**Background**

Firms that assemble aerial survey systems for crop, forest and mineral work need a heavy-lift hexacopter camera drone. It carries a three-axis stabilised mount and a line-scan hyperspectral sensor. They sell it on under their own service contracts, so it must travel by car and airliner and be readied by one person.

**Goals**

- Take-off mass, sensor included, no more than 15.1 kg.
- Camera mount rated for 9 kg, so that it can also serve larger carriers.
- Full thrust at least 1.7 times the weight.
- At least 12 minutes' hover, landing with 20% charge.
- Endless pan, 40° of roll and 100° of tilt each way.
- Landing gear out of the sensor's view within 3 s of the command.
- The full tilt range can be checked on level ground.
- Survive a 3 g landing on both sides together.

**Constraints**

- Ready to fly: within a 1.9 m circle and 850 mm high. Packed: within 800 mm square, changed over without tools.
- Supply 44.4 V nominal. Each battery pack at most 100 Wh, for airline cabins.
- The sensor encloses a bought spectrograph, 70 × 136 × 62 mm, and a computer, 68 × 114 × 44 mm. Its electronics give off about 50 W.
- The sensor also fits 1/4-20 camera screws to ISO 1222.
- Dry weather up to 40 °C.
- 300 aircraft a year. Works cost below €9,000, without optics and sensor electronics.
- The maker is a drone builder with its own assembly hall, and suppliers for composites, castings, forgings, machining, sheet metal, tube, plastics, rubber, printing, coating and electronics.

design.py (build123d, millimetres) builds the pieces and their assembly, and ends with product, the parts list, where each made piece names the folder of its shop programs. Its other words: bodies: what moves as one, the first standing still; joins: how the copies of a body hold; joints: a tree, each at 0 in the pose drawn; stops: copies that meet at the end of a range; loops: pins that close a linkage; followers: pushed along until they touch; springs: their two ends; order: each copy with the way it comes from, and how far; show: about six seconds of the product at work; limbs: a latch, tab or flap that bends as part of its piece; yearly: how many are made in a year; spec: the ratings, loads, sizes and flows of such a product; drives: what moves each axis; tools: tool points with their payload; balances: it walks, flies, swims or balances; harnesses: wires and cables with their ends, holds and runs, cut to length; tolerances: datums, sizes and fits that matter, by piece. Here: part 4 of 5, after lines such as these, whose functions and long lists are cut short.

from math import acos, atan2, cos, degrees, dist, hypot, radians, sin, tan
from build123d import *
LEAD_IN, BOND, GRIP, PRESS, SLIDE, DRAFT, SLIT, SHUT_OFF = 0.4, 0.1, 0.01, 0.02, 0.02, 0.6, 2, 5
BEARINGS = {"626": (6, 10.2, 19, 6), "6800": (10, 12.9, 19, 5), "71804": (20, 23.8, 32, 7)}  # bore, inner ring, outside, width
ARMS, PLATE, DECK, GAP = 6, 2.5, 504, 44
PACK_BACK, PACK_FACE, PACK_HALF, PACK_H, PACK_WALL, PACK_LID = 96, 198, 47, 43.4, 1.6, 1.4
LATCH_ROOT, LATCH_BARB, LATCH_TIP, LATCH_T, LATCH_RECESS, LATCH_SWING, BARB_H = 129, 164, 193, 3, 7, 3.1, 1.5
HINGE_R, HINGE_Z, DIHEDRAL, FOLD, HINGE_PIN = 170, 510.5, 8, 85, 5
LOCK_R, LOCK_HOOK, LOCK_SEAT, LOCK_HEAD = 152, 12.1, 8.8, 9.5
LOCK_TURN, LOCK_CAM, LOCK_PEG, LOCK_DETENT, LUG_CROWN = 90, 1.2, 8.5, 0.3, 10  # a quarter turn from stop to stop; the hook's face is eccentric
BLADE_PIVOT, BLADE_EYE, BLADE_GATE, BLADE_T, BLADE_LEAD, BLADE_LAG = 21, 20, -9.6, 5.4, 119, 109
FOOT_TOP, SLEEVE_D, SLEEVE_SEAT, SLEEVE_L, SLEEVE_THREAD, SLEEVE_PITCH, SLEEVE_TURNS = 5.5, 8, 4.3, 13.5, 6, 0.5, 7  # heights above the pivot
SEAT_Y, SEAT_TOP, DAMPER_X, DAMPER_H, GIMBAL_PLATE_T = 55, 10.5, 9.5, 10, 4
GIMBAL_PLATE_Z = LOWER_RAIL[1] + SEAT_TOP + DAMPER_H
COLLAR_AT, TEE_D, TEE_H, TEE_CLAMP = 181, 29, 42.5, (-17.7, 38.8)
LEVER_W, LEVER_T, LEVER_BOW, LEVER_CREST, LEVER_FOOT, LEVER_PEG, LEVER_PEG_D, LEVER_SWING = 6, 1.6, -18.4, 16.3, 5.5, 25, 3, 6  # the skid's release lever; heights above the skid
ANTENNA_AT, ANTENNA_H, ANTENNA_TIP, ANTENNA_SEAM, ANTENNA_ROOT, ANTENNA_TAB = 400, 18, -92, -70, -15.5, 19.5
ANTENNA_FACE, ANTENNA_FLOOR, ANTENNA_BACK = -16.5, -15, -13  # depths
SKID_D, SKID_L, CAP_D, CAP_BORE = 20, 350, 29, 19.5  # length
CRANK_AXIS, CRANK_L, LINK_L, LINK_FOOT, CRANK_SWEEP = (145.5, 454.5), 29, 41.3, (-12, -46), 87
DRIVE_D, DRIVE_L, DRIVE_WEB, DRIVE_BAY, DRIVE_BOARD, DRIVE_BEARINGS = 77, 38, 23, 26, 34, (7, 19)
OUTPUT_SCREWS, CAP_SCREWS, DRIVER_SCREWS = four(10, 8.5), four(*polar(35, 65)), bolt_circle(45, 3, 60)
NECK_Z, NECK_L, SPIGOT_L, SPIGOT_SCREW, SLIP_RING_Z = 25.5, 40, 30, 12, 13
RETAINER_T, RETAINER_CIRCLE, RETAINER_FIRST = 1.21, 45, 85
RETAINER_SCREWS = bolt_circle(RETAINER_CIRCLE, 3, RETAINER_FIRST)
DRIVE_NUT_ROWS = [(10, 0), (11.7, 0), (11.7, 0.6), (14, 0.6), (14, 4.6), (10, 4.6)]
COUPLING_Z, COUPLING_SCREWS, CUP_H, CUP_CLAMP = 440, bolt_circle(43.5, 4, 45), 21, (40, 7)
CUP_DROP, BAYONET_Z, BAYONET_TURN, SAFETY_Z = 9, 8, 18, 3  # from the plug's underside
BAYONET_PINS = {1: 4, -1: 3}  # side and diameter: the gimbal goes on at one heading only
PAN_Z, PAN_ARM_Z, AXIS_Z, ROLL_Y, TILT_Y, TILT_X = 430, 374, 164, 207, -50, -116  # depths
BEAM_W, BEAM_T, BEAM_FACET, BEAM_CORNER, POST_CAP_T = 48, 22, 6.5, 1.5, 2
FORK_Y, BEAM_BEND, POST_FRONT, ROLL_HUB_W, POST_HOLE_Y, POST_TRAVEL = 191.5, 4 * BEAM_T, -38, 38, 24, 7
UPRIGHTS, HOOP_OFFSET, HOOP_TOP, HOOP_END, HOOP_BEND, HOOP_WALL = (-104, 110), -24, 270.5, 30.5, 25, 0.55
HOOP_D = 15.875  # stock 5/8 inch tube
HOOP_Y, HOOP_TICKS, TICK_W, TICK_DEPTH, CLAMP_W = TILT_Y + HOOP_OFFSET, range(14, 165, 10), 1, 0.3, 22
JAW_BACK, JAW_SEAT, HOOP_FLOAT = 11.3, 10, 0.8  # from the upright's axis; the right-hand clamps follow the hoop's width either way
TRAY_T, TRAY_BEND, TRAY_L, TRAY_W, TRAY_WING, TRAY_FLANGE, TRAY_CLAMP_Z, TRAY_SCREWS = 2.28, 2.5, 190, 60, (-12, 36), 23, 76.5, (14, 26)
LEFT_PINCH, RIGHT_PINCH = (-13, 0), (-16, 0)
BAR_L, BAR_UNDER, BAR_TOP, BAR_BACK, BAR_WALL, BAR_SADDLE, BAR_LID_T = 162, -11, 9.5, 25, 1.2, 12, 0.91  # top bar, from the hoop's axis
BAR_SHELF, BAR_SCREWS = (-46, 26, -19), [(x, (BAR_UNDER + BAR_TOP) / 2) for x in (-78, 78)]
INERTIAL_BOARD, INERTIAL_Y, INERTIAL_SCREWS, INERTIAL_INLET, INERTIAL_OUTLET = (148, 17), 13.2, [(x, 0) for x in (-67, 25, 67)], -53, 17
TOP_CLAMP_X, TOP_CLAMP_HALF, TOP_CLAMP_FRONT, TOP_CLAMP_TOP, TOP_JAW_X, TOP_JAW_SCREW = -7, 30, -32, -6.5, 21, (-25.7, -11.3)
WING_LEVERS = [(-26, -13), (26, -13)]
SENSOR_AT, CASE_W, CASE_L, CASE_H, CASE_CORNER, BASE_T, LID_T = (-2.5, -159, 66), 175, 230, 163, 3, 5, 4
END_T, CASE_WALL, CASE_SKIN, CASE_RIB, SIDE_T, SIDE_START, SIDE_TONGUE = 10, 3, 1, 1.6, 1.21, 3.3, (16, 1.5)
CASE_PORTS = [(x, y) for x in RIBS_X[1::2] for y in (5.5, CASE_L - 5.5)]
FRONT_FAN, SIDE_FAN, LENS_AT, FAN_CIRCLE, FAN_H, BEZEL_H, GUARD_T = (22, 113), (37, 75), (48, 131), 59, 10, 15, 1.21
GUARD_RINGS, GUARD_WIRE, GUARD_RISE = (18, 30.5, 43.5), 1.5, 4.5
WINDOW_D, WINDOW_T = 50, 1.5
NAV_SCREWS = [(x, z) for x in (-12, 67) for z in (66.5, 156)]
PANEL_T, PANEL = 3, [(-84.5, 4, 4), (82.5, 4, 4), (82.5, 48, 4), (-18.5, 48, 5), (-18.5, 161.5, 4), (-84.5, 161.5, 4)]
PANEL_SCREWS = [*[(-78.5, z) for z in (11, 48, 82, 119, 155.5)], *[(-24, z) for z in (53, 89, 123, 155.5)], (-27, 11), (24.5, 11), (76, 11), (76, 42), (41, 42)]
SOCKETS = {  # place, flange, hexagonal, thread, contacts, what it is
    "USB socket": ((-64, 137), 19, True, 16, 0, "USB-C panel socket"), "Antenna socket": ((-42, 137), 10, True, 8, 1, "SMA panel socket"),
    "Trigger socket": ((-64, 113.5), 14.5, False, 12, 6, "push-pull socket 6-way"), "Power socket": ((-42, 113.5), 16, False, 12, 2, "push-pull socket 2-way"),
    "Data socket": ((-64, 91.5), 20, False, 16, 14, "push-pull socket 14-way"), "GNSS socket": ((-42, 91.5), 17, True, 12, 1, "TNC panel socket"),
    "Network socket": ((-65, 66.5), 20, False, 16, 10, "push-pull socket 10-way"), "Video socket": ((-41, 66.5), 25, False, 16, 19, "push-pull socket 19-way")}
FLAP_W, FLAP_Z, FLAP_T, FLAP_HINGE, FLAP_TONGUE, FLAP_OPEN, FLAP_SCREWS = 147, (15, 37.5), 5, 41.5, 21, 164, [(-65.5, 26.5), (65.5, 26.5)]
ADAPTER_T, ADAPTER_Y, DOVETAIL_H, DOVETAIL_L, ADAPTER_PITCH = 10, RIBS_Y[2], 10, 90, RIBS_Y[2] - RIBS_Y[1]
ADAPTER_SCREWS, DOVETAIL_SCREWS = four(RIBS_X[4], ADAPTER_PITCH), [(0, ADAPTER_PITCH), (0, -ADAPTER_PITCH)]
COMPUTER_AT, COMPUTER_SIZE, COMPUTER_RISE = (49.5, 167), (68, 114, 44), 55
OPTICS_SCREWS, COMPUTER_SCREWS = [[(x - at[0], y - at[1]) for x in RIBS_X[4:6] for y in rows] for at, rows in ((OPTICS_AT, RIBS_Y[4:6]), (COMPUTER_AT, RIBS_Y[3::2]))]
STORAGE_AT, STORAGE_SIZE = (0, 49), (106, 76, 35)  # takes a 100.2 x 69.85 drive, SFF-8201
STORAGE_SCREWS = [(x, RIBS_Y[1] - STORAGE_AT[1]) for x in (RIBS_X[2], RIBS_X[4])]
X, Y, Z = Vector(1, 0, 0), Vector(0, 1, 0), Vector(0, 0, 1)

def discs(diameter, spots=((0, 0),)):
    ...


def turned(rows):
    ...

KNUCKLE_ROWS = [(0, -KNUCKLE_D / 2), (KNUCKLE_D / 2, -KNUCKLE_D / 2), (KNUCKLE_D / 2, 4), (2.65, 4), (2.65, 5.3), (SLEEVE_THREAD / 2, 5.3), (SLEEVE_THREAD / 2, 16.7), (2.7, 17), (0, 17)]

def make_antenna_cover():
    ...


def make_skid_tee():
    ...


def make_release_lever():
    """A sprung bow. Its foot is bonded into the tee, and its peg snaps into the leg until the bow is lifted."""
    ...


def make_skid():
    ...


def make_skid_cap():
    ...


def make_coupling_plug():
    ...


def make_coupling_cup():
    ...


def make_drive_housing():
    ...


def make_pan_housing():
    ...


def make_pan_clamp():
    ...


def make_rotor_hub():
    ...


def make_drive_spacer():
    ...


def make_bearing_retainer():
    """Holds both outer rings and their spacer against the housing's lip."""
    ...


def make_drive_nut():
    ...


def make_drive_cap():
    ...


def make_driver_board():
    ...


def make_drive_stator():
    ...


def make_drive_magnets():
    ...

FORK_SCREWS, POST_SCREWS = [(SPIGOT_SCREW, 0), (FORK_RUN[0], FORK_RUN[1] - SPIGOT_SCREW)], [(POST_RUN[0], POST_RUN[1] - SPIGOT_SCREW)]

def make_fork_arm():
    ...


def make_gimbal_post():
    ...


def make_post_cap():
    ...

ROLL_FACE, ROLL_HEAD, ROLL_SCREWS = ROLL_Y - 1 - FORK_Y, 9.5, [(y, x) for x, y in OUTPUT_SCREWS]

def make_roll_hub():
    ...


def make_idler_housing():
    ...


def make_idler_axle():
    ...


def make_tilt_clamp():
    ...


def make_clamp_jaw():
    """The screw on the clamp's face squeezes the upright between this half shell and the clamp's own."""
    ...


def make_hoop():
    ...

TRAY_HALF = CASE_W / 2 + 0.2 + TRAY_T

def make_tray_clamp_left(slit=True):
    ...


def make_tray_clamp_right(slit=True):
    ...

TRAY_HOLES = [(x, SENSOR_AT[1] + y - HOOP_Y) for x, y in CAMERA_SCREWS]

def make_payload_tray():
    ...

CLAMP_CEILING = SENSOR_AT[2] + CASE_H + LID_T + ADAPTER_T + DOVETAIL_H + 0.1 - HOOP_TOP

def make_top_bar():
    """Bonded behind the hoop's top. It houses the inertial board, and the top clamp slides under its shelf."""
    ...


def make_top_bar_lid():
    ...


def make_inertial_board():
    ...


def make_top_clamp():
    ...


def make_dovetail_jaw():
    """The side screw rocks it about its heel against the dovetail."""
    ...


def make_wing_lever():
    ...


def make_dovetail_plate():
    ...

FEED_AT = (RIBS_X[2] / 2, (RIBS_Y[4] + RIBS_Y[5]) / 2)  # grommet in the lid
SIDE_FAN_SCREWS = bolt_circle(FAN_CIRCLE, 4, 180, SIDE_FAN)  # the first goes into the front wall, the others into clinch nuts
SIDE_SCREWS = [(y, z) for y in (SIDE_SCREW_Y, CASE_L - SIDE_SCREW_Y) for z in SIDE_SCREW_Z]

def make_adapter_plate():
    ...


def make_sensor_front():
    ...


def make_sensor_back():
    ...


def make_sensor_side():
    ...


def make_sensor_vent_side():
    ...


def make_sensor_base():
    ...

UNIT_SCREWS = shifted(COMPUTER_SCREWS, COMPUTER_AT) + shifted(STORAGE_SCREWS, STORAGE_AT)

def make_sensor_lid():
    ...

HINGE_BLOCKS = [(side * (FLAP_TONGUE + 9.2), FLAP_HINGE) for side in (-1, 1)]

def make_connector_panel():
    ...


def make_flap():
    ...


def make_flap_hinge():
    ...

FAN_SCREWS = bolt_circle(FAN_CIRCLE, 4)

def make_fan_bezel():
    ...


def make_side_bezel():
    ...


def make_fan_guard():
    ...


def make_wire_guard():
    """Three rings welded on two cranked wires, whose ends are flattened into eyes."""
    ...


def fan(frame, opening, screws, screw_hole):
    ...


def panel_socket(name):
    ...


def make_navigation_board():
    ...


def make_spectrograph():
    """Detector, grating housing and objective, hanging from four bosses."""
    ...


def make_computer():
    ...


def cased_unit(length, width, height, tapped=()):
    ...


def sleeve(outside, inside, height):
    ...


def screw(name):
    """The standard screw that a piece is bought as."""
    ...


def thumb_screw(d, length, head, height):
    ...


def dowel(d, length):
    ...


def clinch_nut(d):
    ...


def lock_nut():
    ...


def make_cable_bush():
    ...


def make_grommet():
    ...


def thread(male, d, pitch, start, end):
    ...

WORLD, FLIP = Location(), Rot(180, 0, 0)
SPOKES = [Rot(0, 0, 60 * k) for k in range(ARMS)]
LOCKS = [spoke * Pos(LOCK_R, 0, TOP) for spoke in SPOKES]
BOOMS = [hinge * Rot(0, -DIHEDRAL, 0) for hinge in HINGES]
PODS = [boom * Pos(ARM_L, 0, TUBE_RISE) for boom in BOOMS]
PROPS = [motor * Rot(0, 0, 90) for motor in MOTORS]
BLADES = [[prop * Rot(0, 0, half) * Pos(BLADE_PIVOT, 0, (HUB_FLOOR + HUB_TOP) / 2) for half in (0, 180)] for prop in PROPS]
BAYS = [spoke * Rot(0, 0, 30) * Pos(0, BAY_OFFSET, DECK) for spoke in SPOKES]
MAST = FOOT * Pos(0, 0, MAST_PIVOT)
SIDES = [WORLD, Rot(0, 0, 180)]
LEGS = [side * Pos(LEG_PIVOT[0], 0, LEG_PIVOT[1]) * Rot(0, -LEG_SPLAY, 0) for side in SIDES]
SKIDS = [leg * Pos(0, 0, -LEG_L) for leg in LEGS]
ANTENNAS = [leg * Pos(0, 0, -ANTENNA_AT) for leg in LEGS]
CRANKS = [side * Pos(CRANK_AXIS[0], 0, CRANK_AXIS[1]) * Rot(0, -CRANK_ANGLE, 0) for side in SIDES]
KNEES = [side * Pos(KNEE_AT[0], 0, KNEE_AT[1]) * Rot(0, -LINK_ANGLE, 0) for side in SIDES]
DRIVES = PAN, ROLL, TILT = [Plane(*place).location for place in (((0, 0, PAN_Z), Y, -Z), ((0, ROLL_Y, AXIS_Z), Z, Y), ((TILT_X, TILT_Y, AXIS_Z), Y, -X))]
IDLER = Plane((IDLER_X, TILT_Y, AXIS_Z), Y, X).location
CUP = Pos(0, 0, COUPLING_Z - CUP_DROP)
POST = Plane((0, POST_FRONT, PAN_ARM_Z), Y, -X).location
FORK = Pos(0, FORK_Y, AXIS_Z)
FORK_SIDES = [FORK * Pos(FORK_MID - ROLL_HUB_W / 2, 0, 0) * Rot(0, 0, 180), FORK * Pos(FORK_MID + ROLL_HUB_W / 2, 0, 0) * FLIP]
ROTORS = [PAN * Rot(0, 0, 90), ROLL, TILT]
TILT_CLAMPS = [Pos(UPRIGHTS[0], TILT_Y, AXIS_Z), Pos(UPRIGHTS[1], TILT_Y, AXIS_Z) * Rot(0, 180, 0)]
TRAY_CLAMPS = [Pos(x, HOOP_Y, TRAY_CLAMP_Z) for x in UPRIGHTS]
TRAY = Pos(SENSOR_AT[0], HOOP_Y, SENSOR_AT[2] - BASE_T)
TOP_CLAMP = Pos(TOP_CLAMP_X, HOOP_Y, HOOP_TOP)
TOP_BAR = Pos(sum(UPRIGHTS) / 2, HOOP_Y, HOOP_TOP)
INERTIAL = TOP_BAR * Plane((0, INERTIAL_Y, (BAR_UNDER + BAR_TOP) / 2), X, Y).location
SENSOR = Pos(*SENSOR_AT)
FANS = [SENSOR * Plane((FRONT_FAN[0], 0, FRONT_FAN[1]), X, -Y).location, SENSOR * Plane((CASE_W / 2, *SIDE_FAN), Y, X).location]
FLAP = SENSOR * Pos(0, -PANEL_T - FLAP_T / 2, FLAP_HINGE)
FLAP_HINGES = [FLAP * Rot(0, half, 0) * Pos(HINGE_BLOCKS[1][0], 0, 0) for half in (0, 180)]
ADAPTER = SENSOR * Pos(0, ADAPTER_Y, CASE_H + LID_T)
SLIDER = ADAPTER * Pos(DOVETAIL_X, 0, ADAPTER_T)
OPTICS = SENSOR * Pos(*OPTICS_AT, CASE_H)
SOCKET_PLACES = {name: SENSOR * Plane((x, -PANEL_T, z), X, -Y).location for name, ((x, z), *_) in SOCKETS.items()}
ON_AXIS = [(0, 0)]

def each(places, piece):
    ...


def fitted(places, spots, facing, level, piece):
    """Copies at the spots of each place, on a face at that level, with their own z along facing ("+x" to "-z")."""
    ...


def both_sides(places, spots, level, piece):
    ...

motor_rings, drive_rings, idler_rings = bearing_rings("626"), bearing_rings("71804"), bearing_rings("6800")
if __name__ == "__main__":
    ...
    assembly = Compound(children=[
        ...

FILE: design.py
        *each(ANTENNAS, Plane((ANTENNA_SEAM + 23, ANTENNA_FLOOR, 0), X, Y).location * cased_unit(40, 13, 1.4)),  # Dipole
        *each(ANTENNAS, Pos(0, ANTENNA_BACK, 0) * make_antenna_cover()),  # Antenna cover
        *each(SKIDS, make_skid_tee()),  # Skid tee
        *each(SKIDS, make_release_lever()),  # Release lever
        *fitted(SKIDS, [TEE_CLAMP], "-y", -4.93, screw("Tee clamp screw")),  # Tee clamp screw
        *fitted(SKIDS, [TEE_CLAMP], "+y", 4.93, lock_nut()),  # Tee nut
        *each(SKIDS, make_skid()),  # Skid
        *both_sides(SKIDS, ON_AXIS, SKID_L / 2, make_skid_cap()),  # Skid cap
        Pos(0, 0, COUPLING_Z) * make_coupling_plug(),  # Coupling plug
        *fitted(WORLD, COUPLING_SCREWS, "+z", GIMBAL_PLATE_Z + GIMBAL_PLATE_T, screw("Coupling screw")),  # Coupling screw
        Pos(0, 0, COUPLING_Z) * sleeve(20, 0, 5),  # Upper contacts
        CUP * make_coupling_cup(),  # Coupling cup
        CUP * Pos(0, 0, 5) * sleeve(19, 0, 4),  # Lower contacts
        *fitted(CUP, OUTPUT_SCREWS, "+z", 5, screw("Cup screw")),  # Cup screw
        *fitted(CUP, [CUP_CLAMP], "-y", -7, screw("Cup clamp screw")),  # Cup clamp screw
        *fitted(CUP, [(0, CUP_DROP + BAYONET_Z)], "+y", 28.8, dowel(BAYONET_PINS[1], 6)),  # Large bayonet pin
        *fitted(CUP, [(0, CUP_DROP + BAYONET_Z)], "-y", -28.8, dowel(BAYONET_PINS[-1], 6)),  # Small bayonet pin
        *fitted(CUP, [(0, CUP_DROP + SAFETY_Z)], "-x", -35, thumb_screw(3, 8, 7.5, 7)),  # Safety screw
        PAN * make_pan_housing(),  # Pan housing
        *each([ROLL, TILT], make_drive_housing()),  # Drive housing
        *each(DRIVES, make_drive_stator()),  # Drive stator
        *each(ROTORS, make_rotor_hub()),  # Rotor hub
        *each(ROTORS, make_drive_magnets()),  # Drive magnets
        *[drive * Pos(0, 0, z) * drive_rings[0] for drive in DRIVES for z in DRIVE_BEARINGS],  # Drive bearing inner

        *[drive * Pos(0, 0, z) * drive_rings[1] for drive in DRIVES for z in DRIVE_BEARINGS],  # Drive bearing outer
        *each(DRIVES, Pos(0, 0, DRIVE_BEARINGS[0] + BEARINGS["71804"][3]) * make_drive_spacer()),  # Drive spacer
        *each(DRIVES, Pos(0, 0, DRIVE_BAY) * make_bearing_retainer()),  # Bearing retainer
        *fitted(DRIVES, RETAINER_SCREWS, "+z", DRIVE_BAY + RETAINER_T, screw("Retainer screw")),  # Retainer screw
        *each(DRIVES, Pos(0, 0, DRIVE_BAY) * make_drive_nut()),  # Drive nut
        *each(DRIVES, Pos(0, 0, DRIVE_BAY + DRIVE_NUT_ROWS[-1][1]) * sleeve(26, 13, 1.5)),  # Encoder magnet
        *each(DRIVES, Pos(0, 0, DRIVE_BOARD) * make_driver_board()),  # Driver board
        *fitted(DRIVES, DRIVER_SCREWS, "+z", DRIVE_BOARD + 1.6, screw("Driver board screw")),  # Driver board screw
        *each([ROLL, TILT], Pos(0, 0, DRIVE_L) * make_drive_cap()),  # Drive cap
        *fitted([ROLL, TILT], CAP_SCREWS, "+z", DRIVE_L + 4, screw("Drive cap screw")),  # Drive cap screw
        *each(DRIVES, Pos(0, 0, SLIP_RING_Z) * turned([(0, 0), (6.25, 0), (6.25, 16), (3.6, 16), (3.6, 14), (4.6, 14), (4.6, 2), (0, 2)])),  # Slip ring stator
        *each(DRIVES, Pos(0, 0, SLIP_RING_Z) * turned([(0, 2.05), (4.5, 2.05), (4.5, 13.95), (3.5, 13.95), (3.5, 20), (0, 20)])),  # Slip ring rotor
        PAN * Pos(0, 0, DRIVE_L) * make_pan_clamp(),  # Pan clamp
        *fitted(PAN, CAP_SCREWS, "+z", DRIVE_L + 14, screw("Pan clamp screw")),  # Pan clamp screw
        *fitted(WORLD, [(0, PAN_ARM_Z)], "-x", -BEAM_W / 2 - 16, thumb_screw(4, 16, 7.5, 10)),  # Pan thumb screw
        *fitted(WORLD, [(0, PAN_ARM_Z)], "+x", DRIVE_D / 2 - 0.2, screw("Post stop screw")),  # Post stop screw
        POST * make_gimbal_post(),  # Gimbal post
        POST * Plane.YZ.location * make_post_cap(),  # Post cap
        FORK * make_roll_hub(),  # Roll hub
        *fitted(FORK, ROLL_SCREWS, "-y", ROLL_HEAD, screw("Roll hub screw")),  # Roll hub screw
        *each(FORK_SIDES, make_fork_arm()),  # Fork arm
        *[copy for places, spots in ((POST, POST_SCREWS), (FORK_SIDES, FORK_SCREWS)) for facing, side in (("+z", 1), ("-z", -1))
          for copy in fitted(places, spots, facing, side * BEAM_W / 2, screw("Spigot screw"))],  # Spigot screw
        IDLER * make_idler_housing(),  # Idler housing
        IDLER * Pos(0, 0, 12) * idler_rings[0],  # Idler bearing inner
        IDLER * Pos(0, 0, 12) * idler_rings[1],  # Idler bearing outer
        IDLER * make_idler_axle(),  # Idler axle
        *each(TILT_CLAMPS, make_tilt_clamp()),  # Tilt clamp
        *fitted(TILT_CLAMPS, OUTPUT_SCREWS, "+x", 0, screw("Tilt clamp screw")),  # Tilt clamp screw
        *fitted(TILT_CLAMPS[0], [(2, 0)], "+y", 14, make_cable_bush()),  # Cable bush
        *each(TILT_CLAMPS, Pos(0, HOOP_OFFSET, 0) * make_clamp_jaw()),  # Clamp jaw
        *fitted(TILT_CLAMPS, ON_AXIS, "-y", HOOP_OFFSET - JAW_SEAT - 10, screw("Upright screw")),  # Upright screw
        Pos(sum(UPRIGHTS) / 2, HOOP_Y, HOOP_END) * make_hoop(),  # Hoop
        TRAY_CLAMPS[0] * make_tray_clamp_left(),  # Tray clamp left
        TRAY_CLAMPS[1] * make_tray_clamp_right(),  # Tray clamp right
        *fitted(TRAY_CLAMPS[0], [LEFT_PINCH], "-x", -4.5, screw("Left clamp screw")),  # Left clamp screw
        *fitted(TRAY_CLAMPS[1], [RIGHT_PINCH], "-y", -5, screw("Right clamp screw")),  # Right clamp screw
        TRAY * make_payload_tray(),  # Payload tray
        *fitted(TRAY, [(y, TRAY_CLAMP_Z - SENSOR_AT[2] + BASE_T) for y in TRAY_SCREWS], "+x", TRAY_T - TRAY_HALF, screw("Tray screw")),  # Tray screw
        *fitted(TRAY, [(y, TRAY_CLAMP_Z - SENSOR_AT[2] + BASE_T) for y in TRAY_SCREWS], "-x", TRAY_HALF - TRAY_T, screw("Tray screw")),  # Tray screw
        *fitted(TRAY, TRAY_HOLES, "-z", -TRAY_T, thumb_screw(6.35, 7, 12, 1.8)),  # Camera screw
        TOP_BAR * make_top_bar(),  # Top bar
        INERTIAL * make_inertial_board(),  # Inertial board
        INERTIAL * Pos(0, 0, BAR_BACK - INERTIAL_Y) * make_top_bar_lid(),  # Top bar lid
        *fitted(INERTIAL, INERTIAL_SCREWS, "+z", 1.6, screw("Top bar screw")),  # Top bar screw
        *fitted(TOP_BAR, BAR_SCREWS, "+y", BAR_BACK + BAR_LID_T, screw("Top bar screw")),  # Top bar screw
        TOP_CLAMP * make_top_clamp(),  # Top clamp
        *[TOP_CLAMP * Pos(x, y, -(HOOP_D + BOND) / 2) * Rot(0, 0, 180 * (x < 0)) * make_wing_lever() for x, y in WING_LEVERS],  # Wing lever
        TOP_CLAMP * make_dovetail_jaw(),  # Dovetail jaw
        *fitted(TOP_CLAMP, [TOP_JAW_SCREW], "+x", TOP_CLAMP_HALF, thumb_screw(3, 16, 6.5, 7)),  # Dovetail thumb screw
        *fitted(TOP_CLAMP, [(WING_LEVERS[0][0], CLAMP_CEILING)], "-y", TOP_CLAMP_FRONT + 1, screw("Top clamp screw")),  # Top clamp screw
        SLIDER * make_dovetail_plate(),  # Dovetail plate
        *fitted(SLIDER, DOVETAIL_SCREWS, "+z", DOVETAIL_H, screw("Dovetail screw")),  # Dovetail screw
        ADAPTER * make_adapter_plate(),  # Adapter plate
        *fitted(ADAPTER, ADAPTER_SCREWS, "+z", ADAPTER_T, screw("Adapter screw")),  # Adapter screw
        SENSOR * make_sensor_front(),  # Sensor front
        SENSOR * Pos(0, CASE_L, 0) * Rot(0, 0, 180) * make_sensor_back(),  # Sensor back
        SENSOR * Plane((SIDE_T - CASE_W / 2, CASE_L, 0), -Y, -X).location * make_sensor_side(),  # Sensor side
        SENSOR * Plane((CASE_W / 2 - SIDE_T, 0, 0), Y, X).location * make_sensor_vent_side(),  # Sensor vent side
        *fitted(SENSOR, SIDE_FAN_SCREWS[1:], "-x", CASE_W / 2 - SIDE_T, clinch_nut(2.5)),  # Side clinch nut
        *fitted(SENSOR, SIDE_SCREWS, "-x", -CASE_W / 2, screw("Side screw")),  # Side screw
        *fitted(SENSOR, SIDE_SCREWS, "+x", CASE_W / 2, screw("Side screw")),  # Side screw
        *fitted(SENSOR, [LENS_AT], "-y", CASE_L - 0.5, sleeve(WINDOW_D, 0, WINDOW_T)),  # Window
        SENSOR * make_sensor_base(),  # Sensor base
        SENSOR * Pos(0, 0, CASE_H) * make_sensor_lid(),  # Sensor lid
        *fitted(SENSOR, CASE_PORTS[::2], "-z", -BASE_T, screw("Base screw")),  # Base screw
        *fitted(SENSOR, CASE_PORTS[1::2], "-z", -BASE_T, screw("Rear base screw")),  # Rear base screw
        *fitted(SENSOR, CASE_PORTS, "+z", CASE_H + LID_T, screw("Lid screw")),  # Lid screw
        SENSOR * make_connector_panel(),  # Connector panel
        *fitted(SENSOR, PANEL_SCREWS, "-y", -1.5, screw("Panel screw")),  # Panel screw
        SOCKET_PLACES["USB socket"] * panel_socket("USB socket"),  # USB socket
        SOCKET_PLACES["Antenna socket"] * panel_socket("Antenna socket"),  # Antenna socket
        SOCKET_PLACES["Trigger socket"] * panel_socket("Trigger socket"),  # Trigger socket
        SOCKET_PLACES["Power socket"] * panel_socket("Power socket"),  # Power socket
        SOCKET_PLACES["Data socket"] * panel_socket("Data socket"),  # Data socket
        SOCKET_PLACES["GNSS socket"] * panel_socket("GNSS socket"),  # GNSS socket
        SOCKET_PLACES["Network socket"] * panel_socket("Network socket"),  # Network socket
        SOCKET_PLACES["Video socket"] * panel_socket("Video socket"),  # Video socket
        FLAP * make_flap(),  # Flap
        *each(FLAP_HINGES, make_flap_hinge()),  # Flap hinge
        *fitted(FLAP_HINGES, ON_AXIS, "-x", -4.8, dowel(2, 10)),  # Flap pin
        *fitted(SENSOR, HINGE_BLOCKS, "+y", 0, screw("Flap hinge screw")),  # Flap hinge screw
        *fitted(SENSOR, FLAP_SCREWS, "-y", -PANEL_T - FLAP_T, thumb_screw(3, 8, 12.5, 3.5)),  # Flap screw
        *each(FANS, fan(discs(66), 47, FAN_SCREWS, 2.9)),  # Sensor fan
        FANS[0] * Pos(0, 0, FAN_H) * make_fan_guard(),  # Fan guard
        FANS[0] * make_fan_bezel(),  # Fan bezel
        *fitted(FANS[0], FAN_SCREWS, "+z", BEZEL_H, screw("Bezel screw")),  # Bezel screw
        FANS[1] * make_side_bezel(),  # Side bezel
        FANS[1] * Pos(0, 0, BEZEL_H) * make_wire_guard(),  # Wire guard
        *fitted(FANS[1], FAN_SCREWS, "+z", BEZEL_H + GUARD_WIRE, screw("Guard screw")),  # Guard screw
        OPTICS * make_spectrograph(),  # Spectrograph
        *fitted(OPTICS, OPTICS_SCREWS, "+z", LID_T, screw("Optics screw")),  # Optics screw
        SENSOR * Pos(*COMPUTER_AT) * make_computer(),  # Computer
        SENSOR * Pos(*STORAGE_AT) * cased_unit(*STORAGE_SIZE, STORAGE_SCREWS),  # Storage bay
        *fitted(SENSOR, UNIT_SCREWS, "-z", -BASE_T, screw("Unit screw")),  # Unit screw
        SENSOR * make_navigation_board(),  # Navigation board
        *fitted(SENSOR, NAV_SCREWS, "-y", 0, screw("Navigation screw")),  # Navigation screw
        *fitted(SENSOR, [FEED_AT], "-z", CASE_H + LID_T, make_grommet()),  # Grommet
    ])

# ---------------------------------------------------------------- Product

ANODISED, CARBON, MOULDED, CASE_GREY, TUBE_GREY = "#262629 anodised", "#3b3b3e plastic", "#2b2b2e plastic", "#37373a anodised", "#3b3b3e anodised"
LAMINATE = "phenolic laminate"
FILLED_NYLON = "PA6-GF30"


def made(material, finish, *names):
    return {name: {"folder": name.lower().replace(" ", "_"), "material": material, "finish": finish} for name in names}


MADE = {
    **made(LAMINATE, CARBON, "Lower plate", "Top plate", "Gimbal plate"),
    **made("aluminium 7075-T6", ANODISED, "Upper rail", "Lower rail", "Mast rod"),
    **made("aluminium 7075-T6", TUBE_GREY, "Arm tube", "Leg tube", "Skid"),
    **made("aluminium 6063-T6", TUBE_GREY, "Gimbal post", "Fork arm"),
    **made("stainless steel 304", "blackened steel", "Hoop"),
    **made("aluminium 6061-T6", ANODISED, "Hinge bracket", "Arm root", "Motor base", "Motor bell", "Propeller hub", "Propeller strap", "Mast foot", "Mast knuckle",
           "Crossbar", "Damper seat", "Seat cap", "Retract beam", "Retract cheek", "Leg socket", "Leg collar", "Coupling plug", "Coupling cup", "Pan housing", "Drive housing", "Drive cap",
           "Pan clamp", "Roll hub", "Idler housing", "Tilt clamp", "Tray clamp left", "Tray clamp right", "Top bar", "Top clamp", "Dovetail jaw", "Dovetail plate", "Post cap", "Clamp jaw"),
    **made("aluminium 7075-T6", ANODISED, "Rail hanger", "Rail post", "Retract crank", "Idler crank", "Retract link", "Rotor hub", "Idler axle"),
    **made("aluminium 6061-T6", "aluminium", "Motor spacer", "Drive spacer", "Drive nut"),
    **made("aluminium 6061-T6", CASE_GREY, "Adapter plate", "Sensor front", "Sensor back", "Sensor base", "Sensor lid", "Connector panel", "Flap", "Flap hinge", "Fan bezel", "Side bezel"),
    **made("aluminium 5052-H32", CASE_GREY, "Sensor side", "Sensor vent side"),
    **made("brass C360", "#262629 paint", "Mast sleeve"),
    **made("aluminium 5052-H32", ANODISED, "Payload tray", "Top bar lid"),
    **made("aluminium A380", "#262629 paint", "Motor pod"),
    **made("stainless steel 303", "stainless steel", "Hinge pin", "Motor shaft"),
    **made("stainless steel 420", "stainless steel", "Leg pin"),
    **made("stainless steel 304", "stainless steel", "Fan guard", "Bearing retainer"),
    **made(FILLED_NYLON, MOULDED, "Battery bay", "Arm lock", "Pod grille", "Skid tee"),
    **made("PA6", MOULDED, "Release lever"),
    **made(FILLED_NYLON, CARBON, "Blade CCW", "Blade CW"),
    **made("PC-ABS V0", "#333336 plastic", "Battery case", "Battery lid"),
    **made("silicone", "#333336 rubber", "Battery button"),
    **made("ASA", MOULDED, "Top cover", "Lower cover", "Antenna blade", "Antenna cover", "Puck base", "Puck dome"),
    **made("rubber EPDM", "#2b2b2e rubber", "Skid cap"),
    **made("FR4", "green", "Power board", "Speed controller", "Gauge board", "Driver board", "Inertial board"),
}
MADE["Rotor hub"]["threads"] = [thread(True, 20, 1, (0, 0, 26.4), (0, 0, 30.5))]
MADE["Drive nut"]["threads"] = [thread(False, 20, 1, (0, 0, 0), (0, 0, 4.6))]
MADE["Mast knuckle"]["threads"] = [thread(True, SLEEVE_THREAD, SLEEVE_PITCH, (0, 0, KNUCKLE_ROWS[5][1]), (0, 0, KNUCKLE_ROWS[-1][1]))]
MADE["Mast sleeve"]["threads"] = [thread(False, SLEEVE_THREAD, SLEEVE_PITCH, (0, 0, 0), (0, 0, SLEEVE_L))]


def of(name, k=0, count=1):
    """The copies of a piece in the k-th of like sets."""
    return [f"{name}-{k * count + n + 1}" for n in range(count)]


def first(name, count):
    return of(name, 0, count)


def ones(k, *names):
    return [f"{name}-{k + 1}" for name in names]


def point(place, *at):
    return [round(v, 3) for v in (place * Pos(*at)).position]


def heading(place, way):
    return [round(v, 6) for v in (place * Pos(way)).position - place.position]


def hinge(name, on, place, axis, limits=None, **more):
    return {"name": name, "type": "hinge", "on": on, "moves": name, "at": point(place), "axis": heading(place, axis), **({"range": limits} if limits else {}), **more}


def put(copies, way=None, travel=40, place=WORLD):
    step = {"put": [copies] if isinstance(copies, str) else copies}
    return step if way is None else {**step, "from": heading(place, way), "travel": travel}


def group(name, *steps):
    return {"group": name, "steps": list(steps)}


def rings(kind, n):
    return [f"{kind} bearing inner-{n + 1}", f"{kind} bearing outer-{n + 1}"]


bodies, joins, joints, stops, loops, limbs, drives, springs, followers = {"frame": ["Lower plate-1"]}, [], [], [], [], [], [], [], []
leg_steps, arm_steps, grille_steps, propeller_steps, battery_steps = [], [], [], [], []

joins += [[copy, "Lower plate-1", "press"] for copy in first("Board standoff", 6) + of("Clinch nut", 1, 4)] + [[copy, "Top plate-1", "press"] for copy in first("Clinch nut", 4)]
joins += [[copy, "Top plate-1", "glue"] for copy in ones(0, "Flight controller", "Regulator", "Status lamp")] + [[copy, "Lower plate-1", "glue"] for copy in ones(0, "Radio", "Servo regulator")]  # adhesive foam pads

for k, (boom, pod, prop, bay) in enumerate(zip(BOOMS, PODS, PROPS, BAYS)):
    n, arm, rotor, lock, battery = k + 1, f"arm {k + 1}", f"rotor {k + 1}", f"lock {k + 1}", f"battery {k + 1}"
    blades = of("Blade CCW" if k % 2 else "Blade CW", k // 2, 2)
    bodies[arm] = [*ones(k, "Arm root", "Arm tube", "Root pin", "Motor pod", "Pod pin", "Thermal pad", "Speed controller", "Pod grille", "Motor base", "Motor stator", "Motor spacer"),
                   *of("Pod clamp screw", k, 2), *of("Grille screw", k, 3), *of("Motor screw", k, 4), *of("Motor bearing outer", k, 2)]
    bodies[rotor] = [*ones(k, "Motor shaft", "Shaft clip", "Motor bell", "Motor magnets", "Propeller hub", "Propeller strap"),
                     *[copy for name in ("Motor bearing inner", "Hub screw", "Blade washer", "Blade wave washer", "Blade pivot") for copy in of(name, k, 2)]]
    bodies[lock] = ones(k, "Arm lock")
    bodies[battery] = ones(k, "Battery case", "Battery lid", "Cell pack", "Gauge board", "Battery button")
    joins += [[*ones(k, a, b), how] for a, b, how in (
        ("Arm tube", "Arm root", "glue"), ("Root pin", "Arm root", "press"), ("Motor pod", "Arm tube", "clamp"), ("Pod pin", "Arm tube", "press"), ("Thermal pad", "Motor pod", "glue"), ("Motor stator", "Motor base", "glue"),
        ("Motor shaft", "Motor bell", "press"), ("Motor magnets", "Motor bell", "glue"), ("Battery lid", "Battery case", "weld"), ("Cell pack", "Battery case", "glue"), ("Gauge board", "Cell pack", "solder"))]
    joins += [[f"Battery contact-{n}", "Power board-1", "solder"]]
    joins += [[copy, f"Motor base-{n}", "press"] for copy in of("Motor bearing outer", k, 2)]
    joins += [[copy, f"Motor shaft-{n}", "glue"] for copy in of("Motor bearing inner", k, 2)]  # a sliding fit with retaining compound, so that no pressing force passes the balls
    joints += [
        {**hinge(lock, "frame", LOCKS[k], Z, {"turn": [0, LOCK_TURN], "slide": [0, LOCK_DETENT]}, holds_by=[f"Arm lock-{n}", "Top plate-1"]), "type": "turn-slide"},
        hinge(arm, "frame", boom, Y, [0, FOLD], after={f"{lock}.turn": LOCK_TURN}, holds_by=ones(k, "Arm lock", "Arm root")),
        hinge(rotor, arm, prop, Z),
        {"name": battery, "type": "slide", "on": "frame", "moves": battery, "at": point(bay, LATCH_ROOT, 0, PACK_H / 2), "axis": heading(bay, X), "range": [0, 90], "comes_out": True,
         "after": {f"latch {n}{side}": LATCH_SWING for side in "ab"}, "holds_by": ones(k, "Battery case", "Battery bay")}]
    springs.append({"copy": f"Lock wave washer-{n}", "from": ["frame", point(LOCKS[k], 0, 0, LOCK_HEAD)], "to": [lock, point(LOCKS[k], 0, 0, LOCK_SEAT)]})
    followers.append({"joint": f"{lock}.slide", "between": [f"Arm lock-{n}", "Top plate-1"], "toward": -1})
    for side, sign in zip("ab", (-1, 1)):
        near, far = sorted(sign * y for y in (PACK_HALF - LATCH_T - 0.4, PACK_HALF + BARB_H + 1))
        limbs.append({"name": f"latch {n}{side}", "of": f"Battery case-{n}", "box": [[LATCH_ROOT + 0.5, near, 0], [LATCH_TIP + 0.5, far, PACK_H]],
                      "at": point(bay, LATCH_ROOT, sign * (PACK_HALF - LATCH_T / 2), PACK_H / 2), "axis": [0, 0, -sign], "range": [0, LATCH_SWING]})
    stops += [{"joint": arm, "at": 0, "between": ones(k, "Arm root", "Hinge bracket")}, {"joint": arm, "at": FOLD, "between": [f"Arm root-{n}", "Lower plate-1"]},
              {"joint": battery, "at": 0, "between": ones(k, "Battery case", "Battery bay")},
              *[{"joint": f"{lock}.turn", "at": angle, "between": [f"Arm lock-{n}", "Top plate-1"]} for angle in (0, LOCK_TURN)]]
    for side, copy, washer, place in zip("ab", blades, of("Blade wave washer", k, 2), BLADES[k]):
        bodies[f"blade {n}{side}"] = [copy]
        joints.append(hinge(f"blade {n}{side}", rotor, place, Z, [-BLADE_LAG, BLADE_LEAD] if k % 2 else [-BLADE_LEAD, BLADE_LAG], holds_by=[washer, copy]))
    drives.append({"joint": rotor, "by": ones(k, "Motor stator", "Motor magnets"), "rated": 1.3, "peak": 1.8, "speed": 30000})
    arm_steps += [
        group(f"bell {n}", put(f"Motor bell-{n}"), put(f"Motor shaft-{n}", Z, 40, pod), put(f"Motor magnets-{n}", -Z, 40, pod)),
        group(f"motor {n}", put(f"Motor base-{n}"), put(rings("Motor", 2 * k + 1), -Z, 30, pod), put(f"Motor spacer-{n}", -Z, 30, pod), put(rings("Motor", 2 * k), -Z, 30, pod),
              put(f"Motor stator-{n}", Z, 30, pod), put(f"@bell {n}", Z, 40, pod), put(f"Shaft clip-{n}", -Z, 20, pod)),
        group(f"boom {n}", put(f"Arm root-{n}"), put(f"Arm tube-{n}", X, 40, boom), put(f"Root pin-{n}", Y, 40, boom), put(f"Motor pod-{n}", X, 40, boom),
              put(f"Pod pin-{n}", Z, 40, pod), put(of("Pod clamp screw", k, 2), -Y, 45, pod), put(f"@motor {n}", Z, 20, pod), put(of("Motor screw", k, 4), -Z, 45, pod), put(f"Thermal pad-{n}", -Z, 45, pod),
              put(f"Speed controller-{n}", -Z, 45, pod), put(f"Hinge bracket-{n}", -X, 30, SPOKES[k]), put(f"Hinge pin-{n}", Y, 60, boom), put(f"Hinge clip-{n}", X, 40, SPOKES[k])),
        put(f"@boom {n}", Z, 30), put(of("Bracket screw", k, 2), -Z, 20)]
    grille_steps += [put(f"Pod grille-{n}", -Z, 40, pod), put(of("Grille screw", k, 3), -Z, 40, pod)]
    propeller_steps += [
        group(f"propeller {n}", put(f"Propeller hub-{n}"), put(of("Blade washer", k, 2), Z, 20, prop), put(blades, Z, 30, prop), put(of("Blade wave washer", k, 2), Z, 20, prop),
              put(f"Propeller strap-{n}", Z, 20, prop), put(of("Blade pivot", k, 2), Z, 30, prop)),
        put(f"@propeller {n}", Z, 30, prop), put(of("Hub screw", k, 2), Z, 30, prop)]
    battery_steps += [
        group(f"cells {n}", put(f"Cell pack-{n}"), put(f"Gauge board-{n}", X, 20, bay)),
        group(f"pack {n}", put(f"Battery case-{n}"), {"put": [f"Battery button-{n}"], "path": [heading(bay, X * -8), [0, 0, 45]]},
              put(f"@cells {n}", Z, 50), put(f"Battery lid-{n}", Z, 20)),
        put(f"@pack {n}", X, 120, bay)]

bodies["mast"] = ones(0, "Mast knuckle", "Mast rod", "Puck base", "Puck dome", "GNSS receiver")
joins += [[*ones(0, a, b), "glue"] for a, b in (("Mast rod", "Mast knuckle"), ("Mast rod", "Puck base"), ("Puck dome", "Puck base"), ("GNSS receiver", "Puck base"))]
bodies["mast sleeve"] = ["Mast sleeve-1"]
joints += [hinge("mast", "frame", MAST, X, [0, 90], after={"mast sleeve": 360 * SLEEVE_TURNS}, holds_by=["Mast foot-1", "Mast sleeve-1"]),
           {**hinge("mast sleeve", "mast", MAST, Z, [0, 360 * SLEEVE_TURNS], pitch=SLEEVE_PITCH), "type": "screw"}]
stops.append({"joint": "mast sleeve", "at": 0, "between": ["Mast sleeve-1", "Mast foot-1"]})
stops += [{"joint": "mast", "at": angle, "between": ["Mast knuckle-1", "Mast foot-1"]} for angle in (0, 90)]

for k, (side, leg, hand) in enumerate(zip(SIDES, LEGS, ("right", "left"))):
    n, crank = k + 1, f"{hand} retract"
    rear_crank, front_crank = ones(k, "Retract crank", "Idler crank")
    (rear_cheek, front_cheek), links = (of(name, k, 2)[::1 - 2 * k] for name in ("Retract cheek", "Retract link"))
    bodies[crank] = [rear_crank, front_crank, *ones(k, "Servo shaft", "Crank stub", "Knee pin")]
    bodies[f"{hand} leg"] = [*ones(k, "Leg socket", "Leg pin", "Leg clip", "Leg tube", "Leg collar", "Collar screw", "Antenna blade", "Antenna cover", "Dipole"),
                             *ones(k, "Skid tee", "Release lever", "Tee clamp screw", "Tee nut", "Skid"), *of("Link pivot", k, 2), *of("Socket clamp screw", k, 2), *of("Skid cap", k, 2)]
    joints += [hinge(crank, "frame", CRANKS[k], Y, [0, CRANK_SWEEP], lifted=True), hinge(f"{hand} leg", "frame", leg, -Y)]
    for end, link in zip(("rear", "front"), links):
        bodies[f"{hand} {end} link"] = [link]
        joints.append(hinge(f"{hand} {end} link", crank, KNEES[k], Y))
        loops.append({"between": [f"{hand} {end} link", f"{hand} leg"], "at": point(leg, LINK_FOOT[0], 0, LINK_FOOT[1]), "axis": [0, 1, 0]})
    drives.append({"joint": crank, "by": ones(k, "Servo case", "Servo shaft"), "rated": 2, "peak": 6, "speed": 60})
    stops.append({"joint": crank, "at": 0, "between": [rear_crank, f"Retract beam-{n}"]})
    joins += [[*ones(k, a, b), how] for a, b, how in (
        ("Retract beam", "Upper rail", "clamp"), ("Leg socket", "Leg tube", "clamp"), ("Leg collar", "Leg tube", "clamp"), ("Skid tee", "Leg tube", "clamp"), ("Skid", "Skid tee", "glue"),
        ("Release lever", "Skid tee", "glue"), ("Antenna blade", "Leg tube", "glue"), ("Dipole", "Antenna blade", "glue"), ("Antenna cover", "Antenna blade", "glue"))]
    limbs.append({"name": f"{hand} release", "of": f"Release lever-{n}", "box": [[LEVER_BOW - 2, -LEVER_W, LEVER_FOOT + 2], [-10, LEVER_W, LEVER_PEG + 4]],
                  "at": point(SKIDS[k], -16.2, 0, LEVER_FOOT + 2), "axis": heading(leg, -Y), "range": [0, LEVER_SWING]})
    joins += [[f"Knee pin-{n}", rear_crank, "press"], [f"Knee pin-{n}", front_crank, "press"], [f"Crank stub-{n}", front_crank, "press"]]
    joins += [[post, hanger, "press"] for post, hanger in zip(of("Rail post", k, 2), of("Rail hanger", k, 2))]
    joins += [[pin, seat, "press"] for pin, seat in zip(of("Rail pin", k, 2) + of("Rail pin", k + 2, 2), of("Rail hanger", k, 2) + 2 * ones(k, "Retract beam"))]
    joins += [[copy, f"Upper rail-{n}", "clamp"] for copy in of("Rail hanger", k, 2)]
    joins += [[copy, f"{rail}-{n}", "press"] for rail, copies in (("Skid", of("Skid cap", k, 2)), ("Upper rail", of("Rail plug", k, 2)), ("Lower rail", of("Lower rail plug", k, 2))) for copy in copies]
    ends = [(Y, 0), (-Y, 1)]
    leg_steps += [
        group(f"skid {n}", put(f"Skid tee-{n}"), put(f"Skid-{n}", Y, 220), *[put(of("Skid cap", k, 2)[i], way, 40, side) for way, i in ends]),
        group(f"antenna {n}", put(f"Antenna blade-{n}"), put(f"Dipole-{n}", Y, 20, leg), put(f"Antenna cover-{n}", Y, 20, leg)),
        group(f"retract {n}", put(f"Retract beam-{n}"), put(f"Upper rail-{n}", Y, 160), put(of("Rail pin", k + 2, 2) + of("Beam clamp screw", k, 2), -X, 25, side),
              put(f"Leg socket-{n}", -Z, 30, leg), put(f"Leg pin-{n}", -Y, 40, side), put(f"Leg clip-{n}", -X, 30, leg),
              put(f"Leg tube-{n}", -Z, 40, leg), put(of("Socket clamp screw", k, 2), -Y, 30, side),
              put(links[0], Y), put(links[1], -Y), *[put(of("Link pivot", k, 2)[i], way, 20, side) for way, i in ends], put(f"Knee pin-{n}", Y, 60),
              put(rear_crank, Y), put(front_crank, -Y), put(f"Crank stub-{n}", -Y), put(rear_cheek, Y), put(front_cheek, -Y),
              *[put(of("Cheek screw", 2 * k + i, 2), way, 20, side) for way, i in ends], put(ones(k, "Servo case", "Servo shaft"), Y), put(of("Servo screw", k, 2), Y, 50),
              *[put(of(name, k, 2)[i], way, 30, side) for name in ("Rail hanger", "Rail plug") for way, i in ends], put(of("Rail pin", k, 2) + of("Hanger clamp screw", k, 2), -Z, 25),
              put(of("Rail post", k, 2), Z, 55), put(f"Leg collar-{n}", -Z, 290, leg), put(f"Collar screw-{n}", -Y, 30, side), put(f"@antenna {n}", -Y, 30, leg),
              put(f"@skid {n}", -Z, 50, leg), put(f"Release lever-{n}", -X, 20, leg), put(f"Tee clamp screw-{n}", -Y, 30, side), put(f"Tee nut-{n}", Y, 30, side)),
        put(f"@retract {n}", -Z, 30)]

HOUSINGS = ["Pan housing-1", "Drive housing-1", "Drive housing-2"]


def stator_side(k):
    return [HOUSINGS[k], *ones(k, "Drive stator", "Drive spacer", "Bearing retainer", "Driver board", "Slip ring rotor"), *of("Drive bearing outer", k, 2), *of("Retainer screw", k, 3), *of("Driver board screw", k, 3)]


def rotor_side(k):
    return [*ones(k, "Rotor hub", "Drive magnets", "Drive nut", "Encoder magnet", "Slip ring stator"), *of("Drive bearing inner", k, 2)]


drive_steps = []
for k, (axis, place) in enumerate(zip(("pan", "roll", "tilt"), DRIVES)):
    n = k + 1
    joins += [[f"Drive stator-{n}", HOUSINGS[k], "glue"], [*ones(k, "Drive magnets", "Rotor hub"), "glue"], [*ones(k, "Encoder magnet", "Drive nut"), "glue"], [*ones(k, "Slip ring stator", "Rotor hub"), "glue"]]
    joins += [[copy, HOUSINGS[k], "press"] for copy in of("Drive bearing outer", k, 2)]
    joins += [[of("Drive bearing inner", k, 2)[0], f"Rotor hub-{n}", "glue"]]  # retaining compound at the shoulder; the other ring slides, so that the nut can preload the pair
    drives.append({"joint": axis, "by": ones(k, "Drive stator", "Drive magnets")[::1 if k else -1], "rated": 0.9, "peak": 2.5, "speed": 100})
    drive_steps += [
        group(f"{axis} rotor", put(f"Rotor hub-{n}"), put(f"Drive magnets-{n}", Z, 40, place)),
        group(f"{axis} drive", put(HOUSINGS[k]), put(f"Drive stator-{n}", -Z, 40, place), put(rings("Drive", 2 * k), Z, 50, place), put(f"Drive spacer-{n}", Z, 50, place),
              put(rings("Drive", 2 * k + 1), Z, 50, place), put(f"Bearing retainer-{n}", Z, 30, place), put(of("Retainer screw", k, 3), Z, 30, place),
              put(f"@{axis} rotor", -Z, 50, place), put(f"Drive nut-{n}", Z, 30, place), put(f"Encoder magnet-{n}", Z, 30, place), put(ones(k, "Slip ring stator", "Slip ring rotor"), -Z, 50, place),
              put(f"Driver board-{n}", Z, 30, place), put(of("Driver board screw", k, 3), Z, 30, place))]

SOCKET_COPIES = ones(0, *SOCKETS)
bodies["pan"] = [*stator_side(0), *ones(0, "Pan clamp", "Pan thumb screw", "Post stop screw"), *first("Pan clamp screw", 4)]
bodies["post"] = [*stator_side(1), *ones(0, "Gimbal post", "Post cap", "Drive cap"), *first("Spigot screw", 2), *first("Drive cap screw", 4)]
bodies["roll"] = [*rotor_side(1), *stator_side(2), *ones(0, "Roll hub", "Idler housing", "Idler bearing outer"), "Drive cap-2", *of("Drive cap screw", 1, 4), *first("Roll hub screw", 4),
                  *first("Fork arm", 2), *first("Spigot screw", 10)[2:]]
bodies["tilt"] = [
    *rotor_side(2), *SOCKET_COPIES,
    *ones(0, "Idler bearing inner", "Idler axle", "Hoop", "Tray clamp left", "Tray clamp right", "Left clamp screw", "Right clamp screw", "Payload tray", "Top bar", "Top bar lid", "Inertial board", "Top clamp",
          "Top clamp screw", "Dovetail jaw", "Dovetail thumb screw", "Dovetail plate", "Adapter plate", "Fan guard", "Fan bezel", "Side bezel", "Wire guard", "Sensor front", "Sensor back", "Sensor side",
          "Sensor vent side", "Sensor base", "Sensor lid", "Connector panel", "Cable bush", "Spectrograph", "Computer", "Storage bay", "Navigation board", "Grommet", "Window"),
    *[copy for name, count in {"Tilt clamp": 2, "Clamp jaw": 2, "Tilt clamp screw": 8, "Upright screw": 2, "Tray screw": 4, "Camera screw": 2, "Wing lever": 2, "Top bar screw": 5, "Dovetail screw": 2, "Adapter screw": 4,
                               "Base screw": 3, "Rear base screw": 3, "Lid screw": 6, "Panel screw": 14, "Flap hinge": 2, "Flap pin": 2, "Flap hinge screw": 2, "Sensor fan": 2, "Side screw": 8, "Side clinch nut": 3,
                               "Bezel screw": 4, "Guard screw": 4, "Optics screw": 4, "Unit screw": 6, "Navigation screw": 4}.items() for copy in first(name, count)]]
joints += [hinge("pan", "frame", PAN, -Z),
           {"name": "pan balance", "type": "slide", "on": "pan", "moves": "post", "at": [0, 0, PAN_ARM_Z], "axis": [0, 1, 0], "range": [-POST_TRAVEL, POST_TRAVEL], "holds_by": ["Pan thumb screw-1", "Gimbal post-1"]},
           hinge("roll", "post", ROLL, Z, [-45, 45]), hinge("tilt", "roll", TILT, Z, [-120, 120])]
stops += [{"joint": "pan balance", "at": travel, "between": ["Gimbal post-1", "Post stop screw-1"]} for travel in (-POST_TRAVEL, POST_TRAVEL)]

joins += [[a, b, "glue"] for a, b in (("Upper contacts-1", "Coupling plug-1"), ("Lower contacts-1", "Coupling cup-1"), ("Gimbal post-1", "Drive housing-1"), ("Post cap-1", "Gimbal post-1"),
                                      ("Fork arm-1", "Roll hub-1"), ("Fork arm-1", "Drive housing-2"), ("Fork arm-2", "Roll hub-1"), ("Fork arm-2", "Idler housing-1"),
                                      ("Top bar-1", "Hoop-1"), ("Window-1", "Sensor back-1"))]
joins += [[pin, "Coupling cup-1", "press"] for pin in ones(0, "Large bayonet pin", "Small bayonet pin")] + [[nut, "Sensor vent side-1", "press"] for nut in first("Side clinch nut", 3)]
joins += [["Coupling cup-1", "Coupling plug-1", "clamp"], ["Idler bearing outer-1", "Idler housing-1", "press"], ["Cable bush-1", "Tilt clamp-1", "press"]]
joins += [[copy, "Hoop-1", "clamp"] for copy in ones(0, "Tray clamp left", "Tray clamp right")] + [[*ones(k, "Flap pin", "Flap hinge"), "glue"] for k in (0, 1)]

bodies["flap"] = ["Flap-1"]
joints.append(hinge("flap", "tilt", FLAP, -X, [0, FLAP_OPEN], after={"flap screw 1": 2520, "flap screw 2": 2520}, holds_by=["Flap screw-1", "Flap-1"]))
stops += [{"joint": "flap", "at": angle, "between": ["Flap-1", copy]} for angle, copy in ((0, "Connector panel-1"), (FLAP_OPEN, "Video socket-1"))]
for k, (x, z) in enumerate(FLAP_SCREWS):
    name = f"flap screw {k + 1}"
    bodies[name] = ones(k, "Flap screw")
    joints.append({**hinge(name, "tilt", SENSOR * Pos(x, -PANEL_T, z), -Y, [0, 2520], pitch=0.5, comes_out=True), "type": "screw"})

sensor_steps = [
    group("flap", put("Flap-1"), put("Flap pin-1", X, 70), put("Flap pin-2", -X, 70), put("Flap hinge-1", X, 70), put("Flap hinge-2", -X, 70)),
    group("panel", put("Connector panel-1"), put(SOCKET_COPIES, -Y, 30), put("@flap", -Y, 20), put(first("Flap hinge screw", 2), Y, 20), put(first("Flap screw", 2), -Y, 20)),
    group("lid", put("Sensor lid-1"), put("Grommet-1", Z, 20), put("Spectrograph-1", -Z, 20), put(first("Optics screw", 4), Z, 20)),
    group("vent side", put("Sensor vent side-1"), put(first("Side clinch nut", 3), -X, 10)),
    group("sensor", put("Sensor base-1"), put(["Sensor front-1", "Sensor back-1"], Z, 20), put(first("Base screw", 3) + first("Rear base screw", 3), -Z, 20), put("Storage bay-1", Z, 180),
          {"put": ["Navigation board-1"], "path": [[0, 10, 0], [0, 0, 120]]}, put(first("Navigation screw", 4), -Y, 20),
          {"put": ["Computer-1"], "path": [[0, -8, 0], [0, 0, 180]]}, put(first("Unit screw", 6), -Z, 20),
          put("@panel", -Y, 30), put(first("Panel screw", 14), -Y, 20), put("Window-1", Y, 20), put("@vent side", X, 20), put(of("Side screw", 1, 4), X, 20),
          *[put(copies, -Y, 30) for copies in ("Sensor fan-1", "Fan guard-1", "Fan bezel-1", first("Bezel screw", 4))],
          *[put(copies, X, 30) for copies in ("Sensor fan-2", "Side bezel-1", "Wire guard-1", first("Guard screw", 4))],
          {"put": ["@lid"], "path": [[0, 0, 2], [0, -8, 0], [0, 0, 90]]}, put(first("Lid screw", 6), Z, 20), put("Sensor side-1", -X, 20), put(first("Side screw", 4), -X, 20),
          put("Adapter plate-1", Z, 20), put(first("Adapter screw", 4), Z, 20), put("Dovetail plate-1", Z, 20), put(first("Dovetail screw", 2), Z, 30))]
gimbal_steps = [
    *drive_steps,
    group("idler", put("Idler housing-1"), put(rings("Idler", 0), -X, 30), put("Idler axle-1", -X, 30), put("Tilt clamp-2", -X, 20), put(of("Tilt clamp screw", 1, 4), -X, 30)),
    group("tray", put("Payload tray-1"), put("Tray clamp left-1", -X, 20), put("Tray clamp right-1", X, 20), put(first("Tray screw", 2), X, 20), put(of("Tray screw", 1, 2), -X, 20)),
    group("top bar", put("Top bar-1"), put("Inertial board-1", Y, 20), put(first("Top bar screw", 3), Y, 20), put("Top bar lid-1", Y, 20), put(first("Top bar screw", 5)[3:], Y, 20)),
    group("pan head", put("@pan drive"), put("Coupling cup-1", Z, 20), put(first("Cup screw", 4), Z, 40), put("Lower contacts-1", Z, 40), put("Large bayonet pin-1", Y, 20), put("Small bayonet pin-1", -Y, 20)),
    group("gimbal", put("@roll drive"), put("Roll hub-1", -Y, 30), put(first("Roll hub screw", 4), -Y, 40), put("Fork arm-1", -X, 40), put("Fork arm-2", X, 40),
          put("@tilt drive", -Y, 40), put("@idler", -Y, 40), put(of("Spigot screw", 1, 2) + of("Spigot screw", 4, 2), Z, 60), put(of("Spigot screw", 1, 4), -Z, 30),
          put("Tilt clamp-1", X, 20), put(first("Tilt clamp screw", 4), X, 30), put("Cable bush-1", Y, 20), put("Gimbal post-1", Z, 40), put("Spigot screw-1", -X, 20), put("Spigot screw-2", X, 20),
          put("Pan clamp-1", -Y, 100), put("Pan thumb screw-1", -X, 30), put("Post stop screw-1", X, 30), put("Post cap-1", -Y, 20),
          put("@pan head", Z, 30), put(first("Pan clamp screw", 4), -Z, 45),
          put("Hoop-1", Z, 160), put(first("Clamp jaw", 2), Z, 30), put(first("Upright screw", 2), -Y, 20), put("@tray", -Z, 70), put("Left clamp screw-1", -X, 20), put("Right clamp screw-1", -Y, 30),
          put("Drive cap-1", Y, 20), put(first("Drive cap screw", 4), Y, 20), put("Drive cap-2", -X, 20), put(of("Drive cap screw", 1, 4), -X, 20),
          put("@top bar", Y, 40), put("Top clamp-1", -Z, 30), put(first("Wing lever", 2), Z, 30), put("Top clamp screw-1", -Y, 20),
          put("@sensor", -Y, 280), put(first("Camera screw", 2), -Z, 20), put("Dovetail jaw-1", X, 20), put("Dovetail thumb screw-1", X, 25))]
damping_steps = [
    group("damping frame", put("Crossbar-1"), put(first("Lower rail", 2), -Y, 30), put("Crossbar-2", -Y, 30),
          *[step for k in range(4) for step in (put(of("Damper seat", k), Z, 20), put(of("Seat cap", k), -Z, 20), put(of("Seat clamp screw", k, 2), -Z, 20))],
          put(["Lower rail plug-1", "Lower rail plug-4"], Y, 20), put(["Lower rail plug-2", "Lower rail plug-3"], -Y, 20), put(first("Damper", 8), Z, 20), put("Gimbal plate-1", Z, 20), put(first("Damper screw", 8), Z, 20),
          put("Coupling plug-1", -Z, 40), put(first("Coupling screw", 4), Z, 20), put("Upper contacts-1", -Z, 20)),
    {"put": ["@damping frame"], "path": [[0, 0, -160], [0, -300, 0]]}, put(first("Post screw", 4), -Z, 40)]
order = [
    put("Lower plate-1"), put(of("Clinch nut", 1, 4), Z, 10), put(first("Board standoff", 6), -Z, 10), *arm_steps, *leg_steps, put(first("Hanger screw", 8), Z, 20),
    put(first("Battery bay", 6), Z, 60), put(first("Bay screw", 12), -Z, 11),
    group("power", put("Power board-1"), put(first("Battery contact", 6), Z, 20)), put("@power", Z, 60), put(first("Board screw", 6), Z, 50), *grille_steps,
    group("mast", put("Mast knuckle-1"), put("Mast sleeve-1", Z, 20), put("Mast rod-1", Z, 20), put("Puck base-1", Z, 30), put("GNSS receiver-1", Z, 20), put("Puck dome-1", Z, 20)),
    group("top deck", put("Top plate-1"), put(first("Clinch nut", 4), -Z, 10), put(ones(0, "Mast foot", "Bay fan", "Flight controller", "Regulator", "Status lamp"), Z, 20),
          put(first("Mast foot screw", 2) + first("Bay fan screw", 2), -Z, 20), put("@mast", Z, 30), put("Mast pivot screw-1", -X, 20)),
    put("@top deck", Z, 60), put(of("Bracket screw", 1, 12), Z, 20), put(first("Arm lock", 6), Z, 20), put(first("Lock wave washer", 6), Z, 20), put(first("Lock pivot", 6), Z, 30),
    put("Top cover-1", Z, 50), put(first("Cover screw", 4), Z, 40), put(["Servo regulator-1", "Radio-1"], -Z, 30), put("Lower cover-1", -Z, 30), put(of("Cover screw", 1, 4), -Z, 30),
    *damping_steps, *sensor_steps, *gimbal_steps, {"put": ["@gimbal"], "turn": {"at": point(CUP), "axis": [0, 0, 1], "angle": BAYONET_TURN}, "path": [[0, 0, -20], [0, 520, 0]]},
    put("Cup clamp screw-1", -Y, 20), {"put": ["Safety screw-1"], "path": [[-15, 0, 0], [0, 0, -40], [0, -300, 0]]}, *propeller_steps, *battery_steps]


def flying(turns, **moves):
    return {**{f"rotor {k + 1}": 360 * turns * (1 if k % 2 else -1) for k in range(ARMS)}, **moves}


def legs(angle):
    return {"right retract": angle, "left retract": angle}


# ---------------------------------------------------------------- Wiring
# +44V: six 22.2 V packs in three series pairs, through blade contacts into the power board; 45 A in the hover, 105 A at full thrust.
#   Each propeller motor: its speed controller, by an AWG14 arm loom on an XT60 (7 A in the hover, 17 A at full thrust) that also carries the throttle pulse,
#   then AWG16 phase leads on an MR30 (14.5 A rms at full thrust). The controller limits the current by its shunt.
#   The gimbal: 5 A fuse, coupling contacts, then a slip ring and a driver board for each of pan, roll and tilt, in a chain with the CAN bus, two ways to each pole;
#   each board drives its motor (0.9 A rated, 2.5 A peak) and reads its 16-bit encoder. The chain ends at the inertial board.
# +22V: the inertial board's converter feeds the sensor (2.3 A) by a fuse and an XT30
# +24V: the servo regulator (3 A fuse, 5 A out) feeds only the two retract servos, each by a 2.5 A fuse (2.1 A stalled). Each has its own channel, as they turn opposite ways.
# +8V4: the regulator (3 A fuse, 6 A out) feeds only flight controller (0.6 A) and radio (0.95 A), each by its own fuse.
# +5V: the flight controller feeds GNSS receiver, status lamp and bay fan.
# Each pack has its own fuse and switch, a bypass diode on the power board, and data blades on the CAN bus. One button switches all six; they precharge and close
# only if their voltages agree, and the flight controller arms only when all six report that they are on


def end(copy, by, place, at, out, row=None, **more):
    return {"on": copy, "by": by, "at": point(place, *at), "out": heading(place, out), **({"row": heading(place, row)} if row else {}), **more}


def on_board(copy, ref, **more):
    return {"board": copy, "ref": ref, **more}


def hold(place, at, along, **how):
    return {**how, "at": point(place, *at), "along": heading(place, along)}


def taped(copy, place, at, along):
    return hold(place, at, along, by="tape", on=copy)


def through(place, *spots):
    return [point(place, *spot) for spot in spots]


WIRE_COLOURS = {"GND": "black", "CANH": "yellow", "CANL": "green", "U": "red", "V": "yellow", "W": "black"}
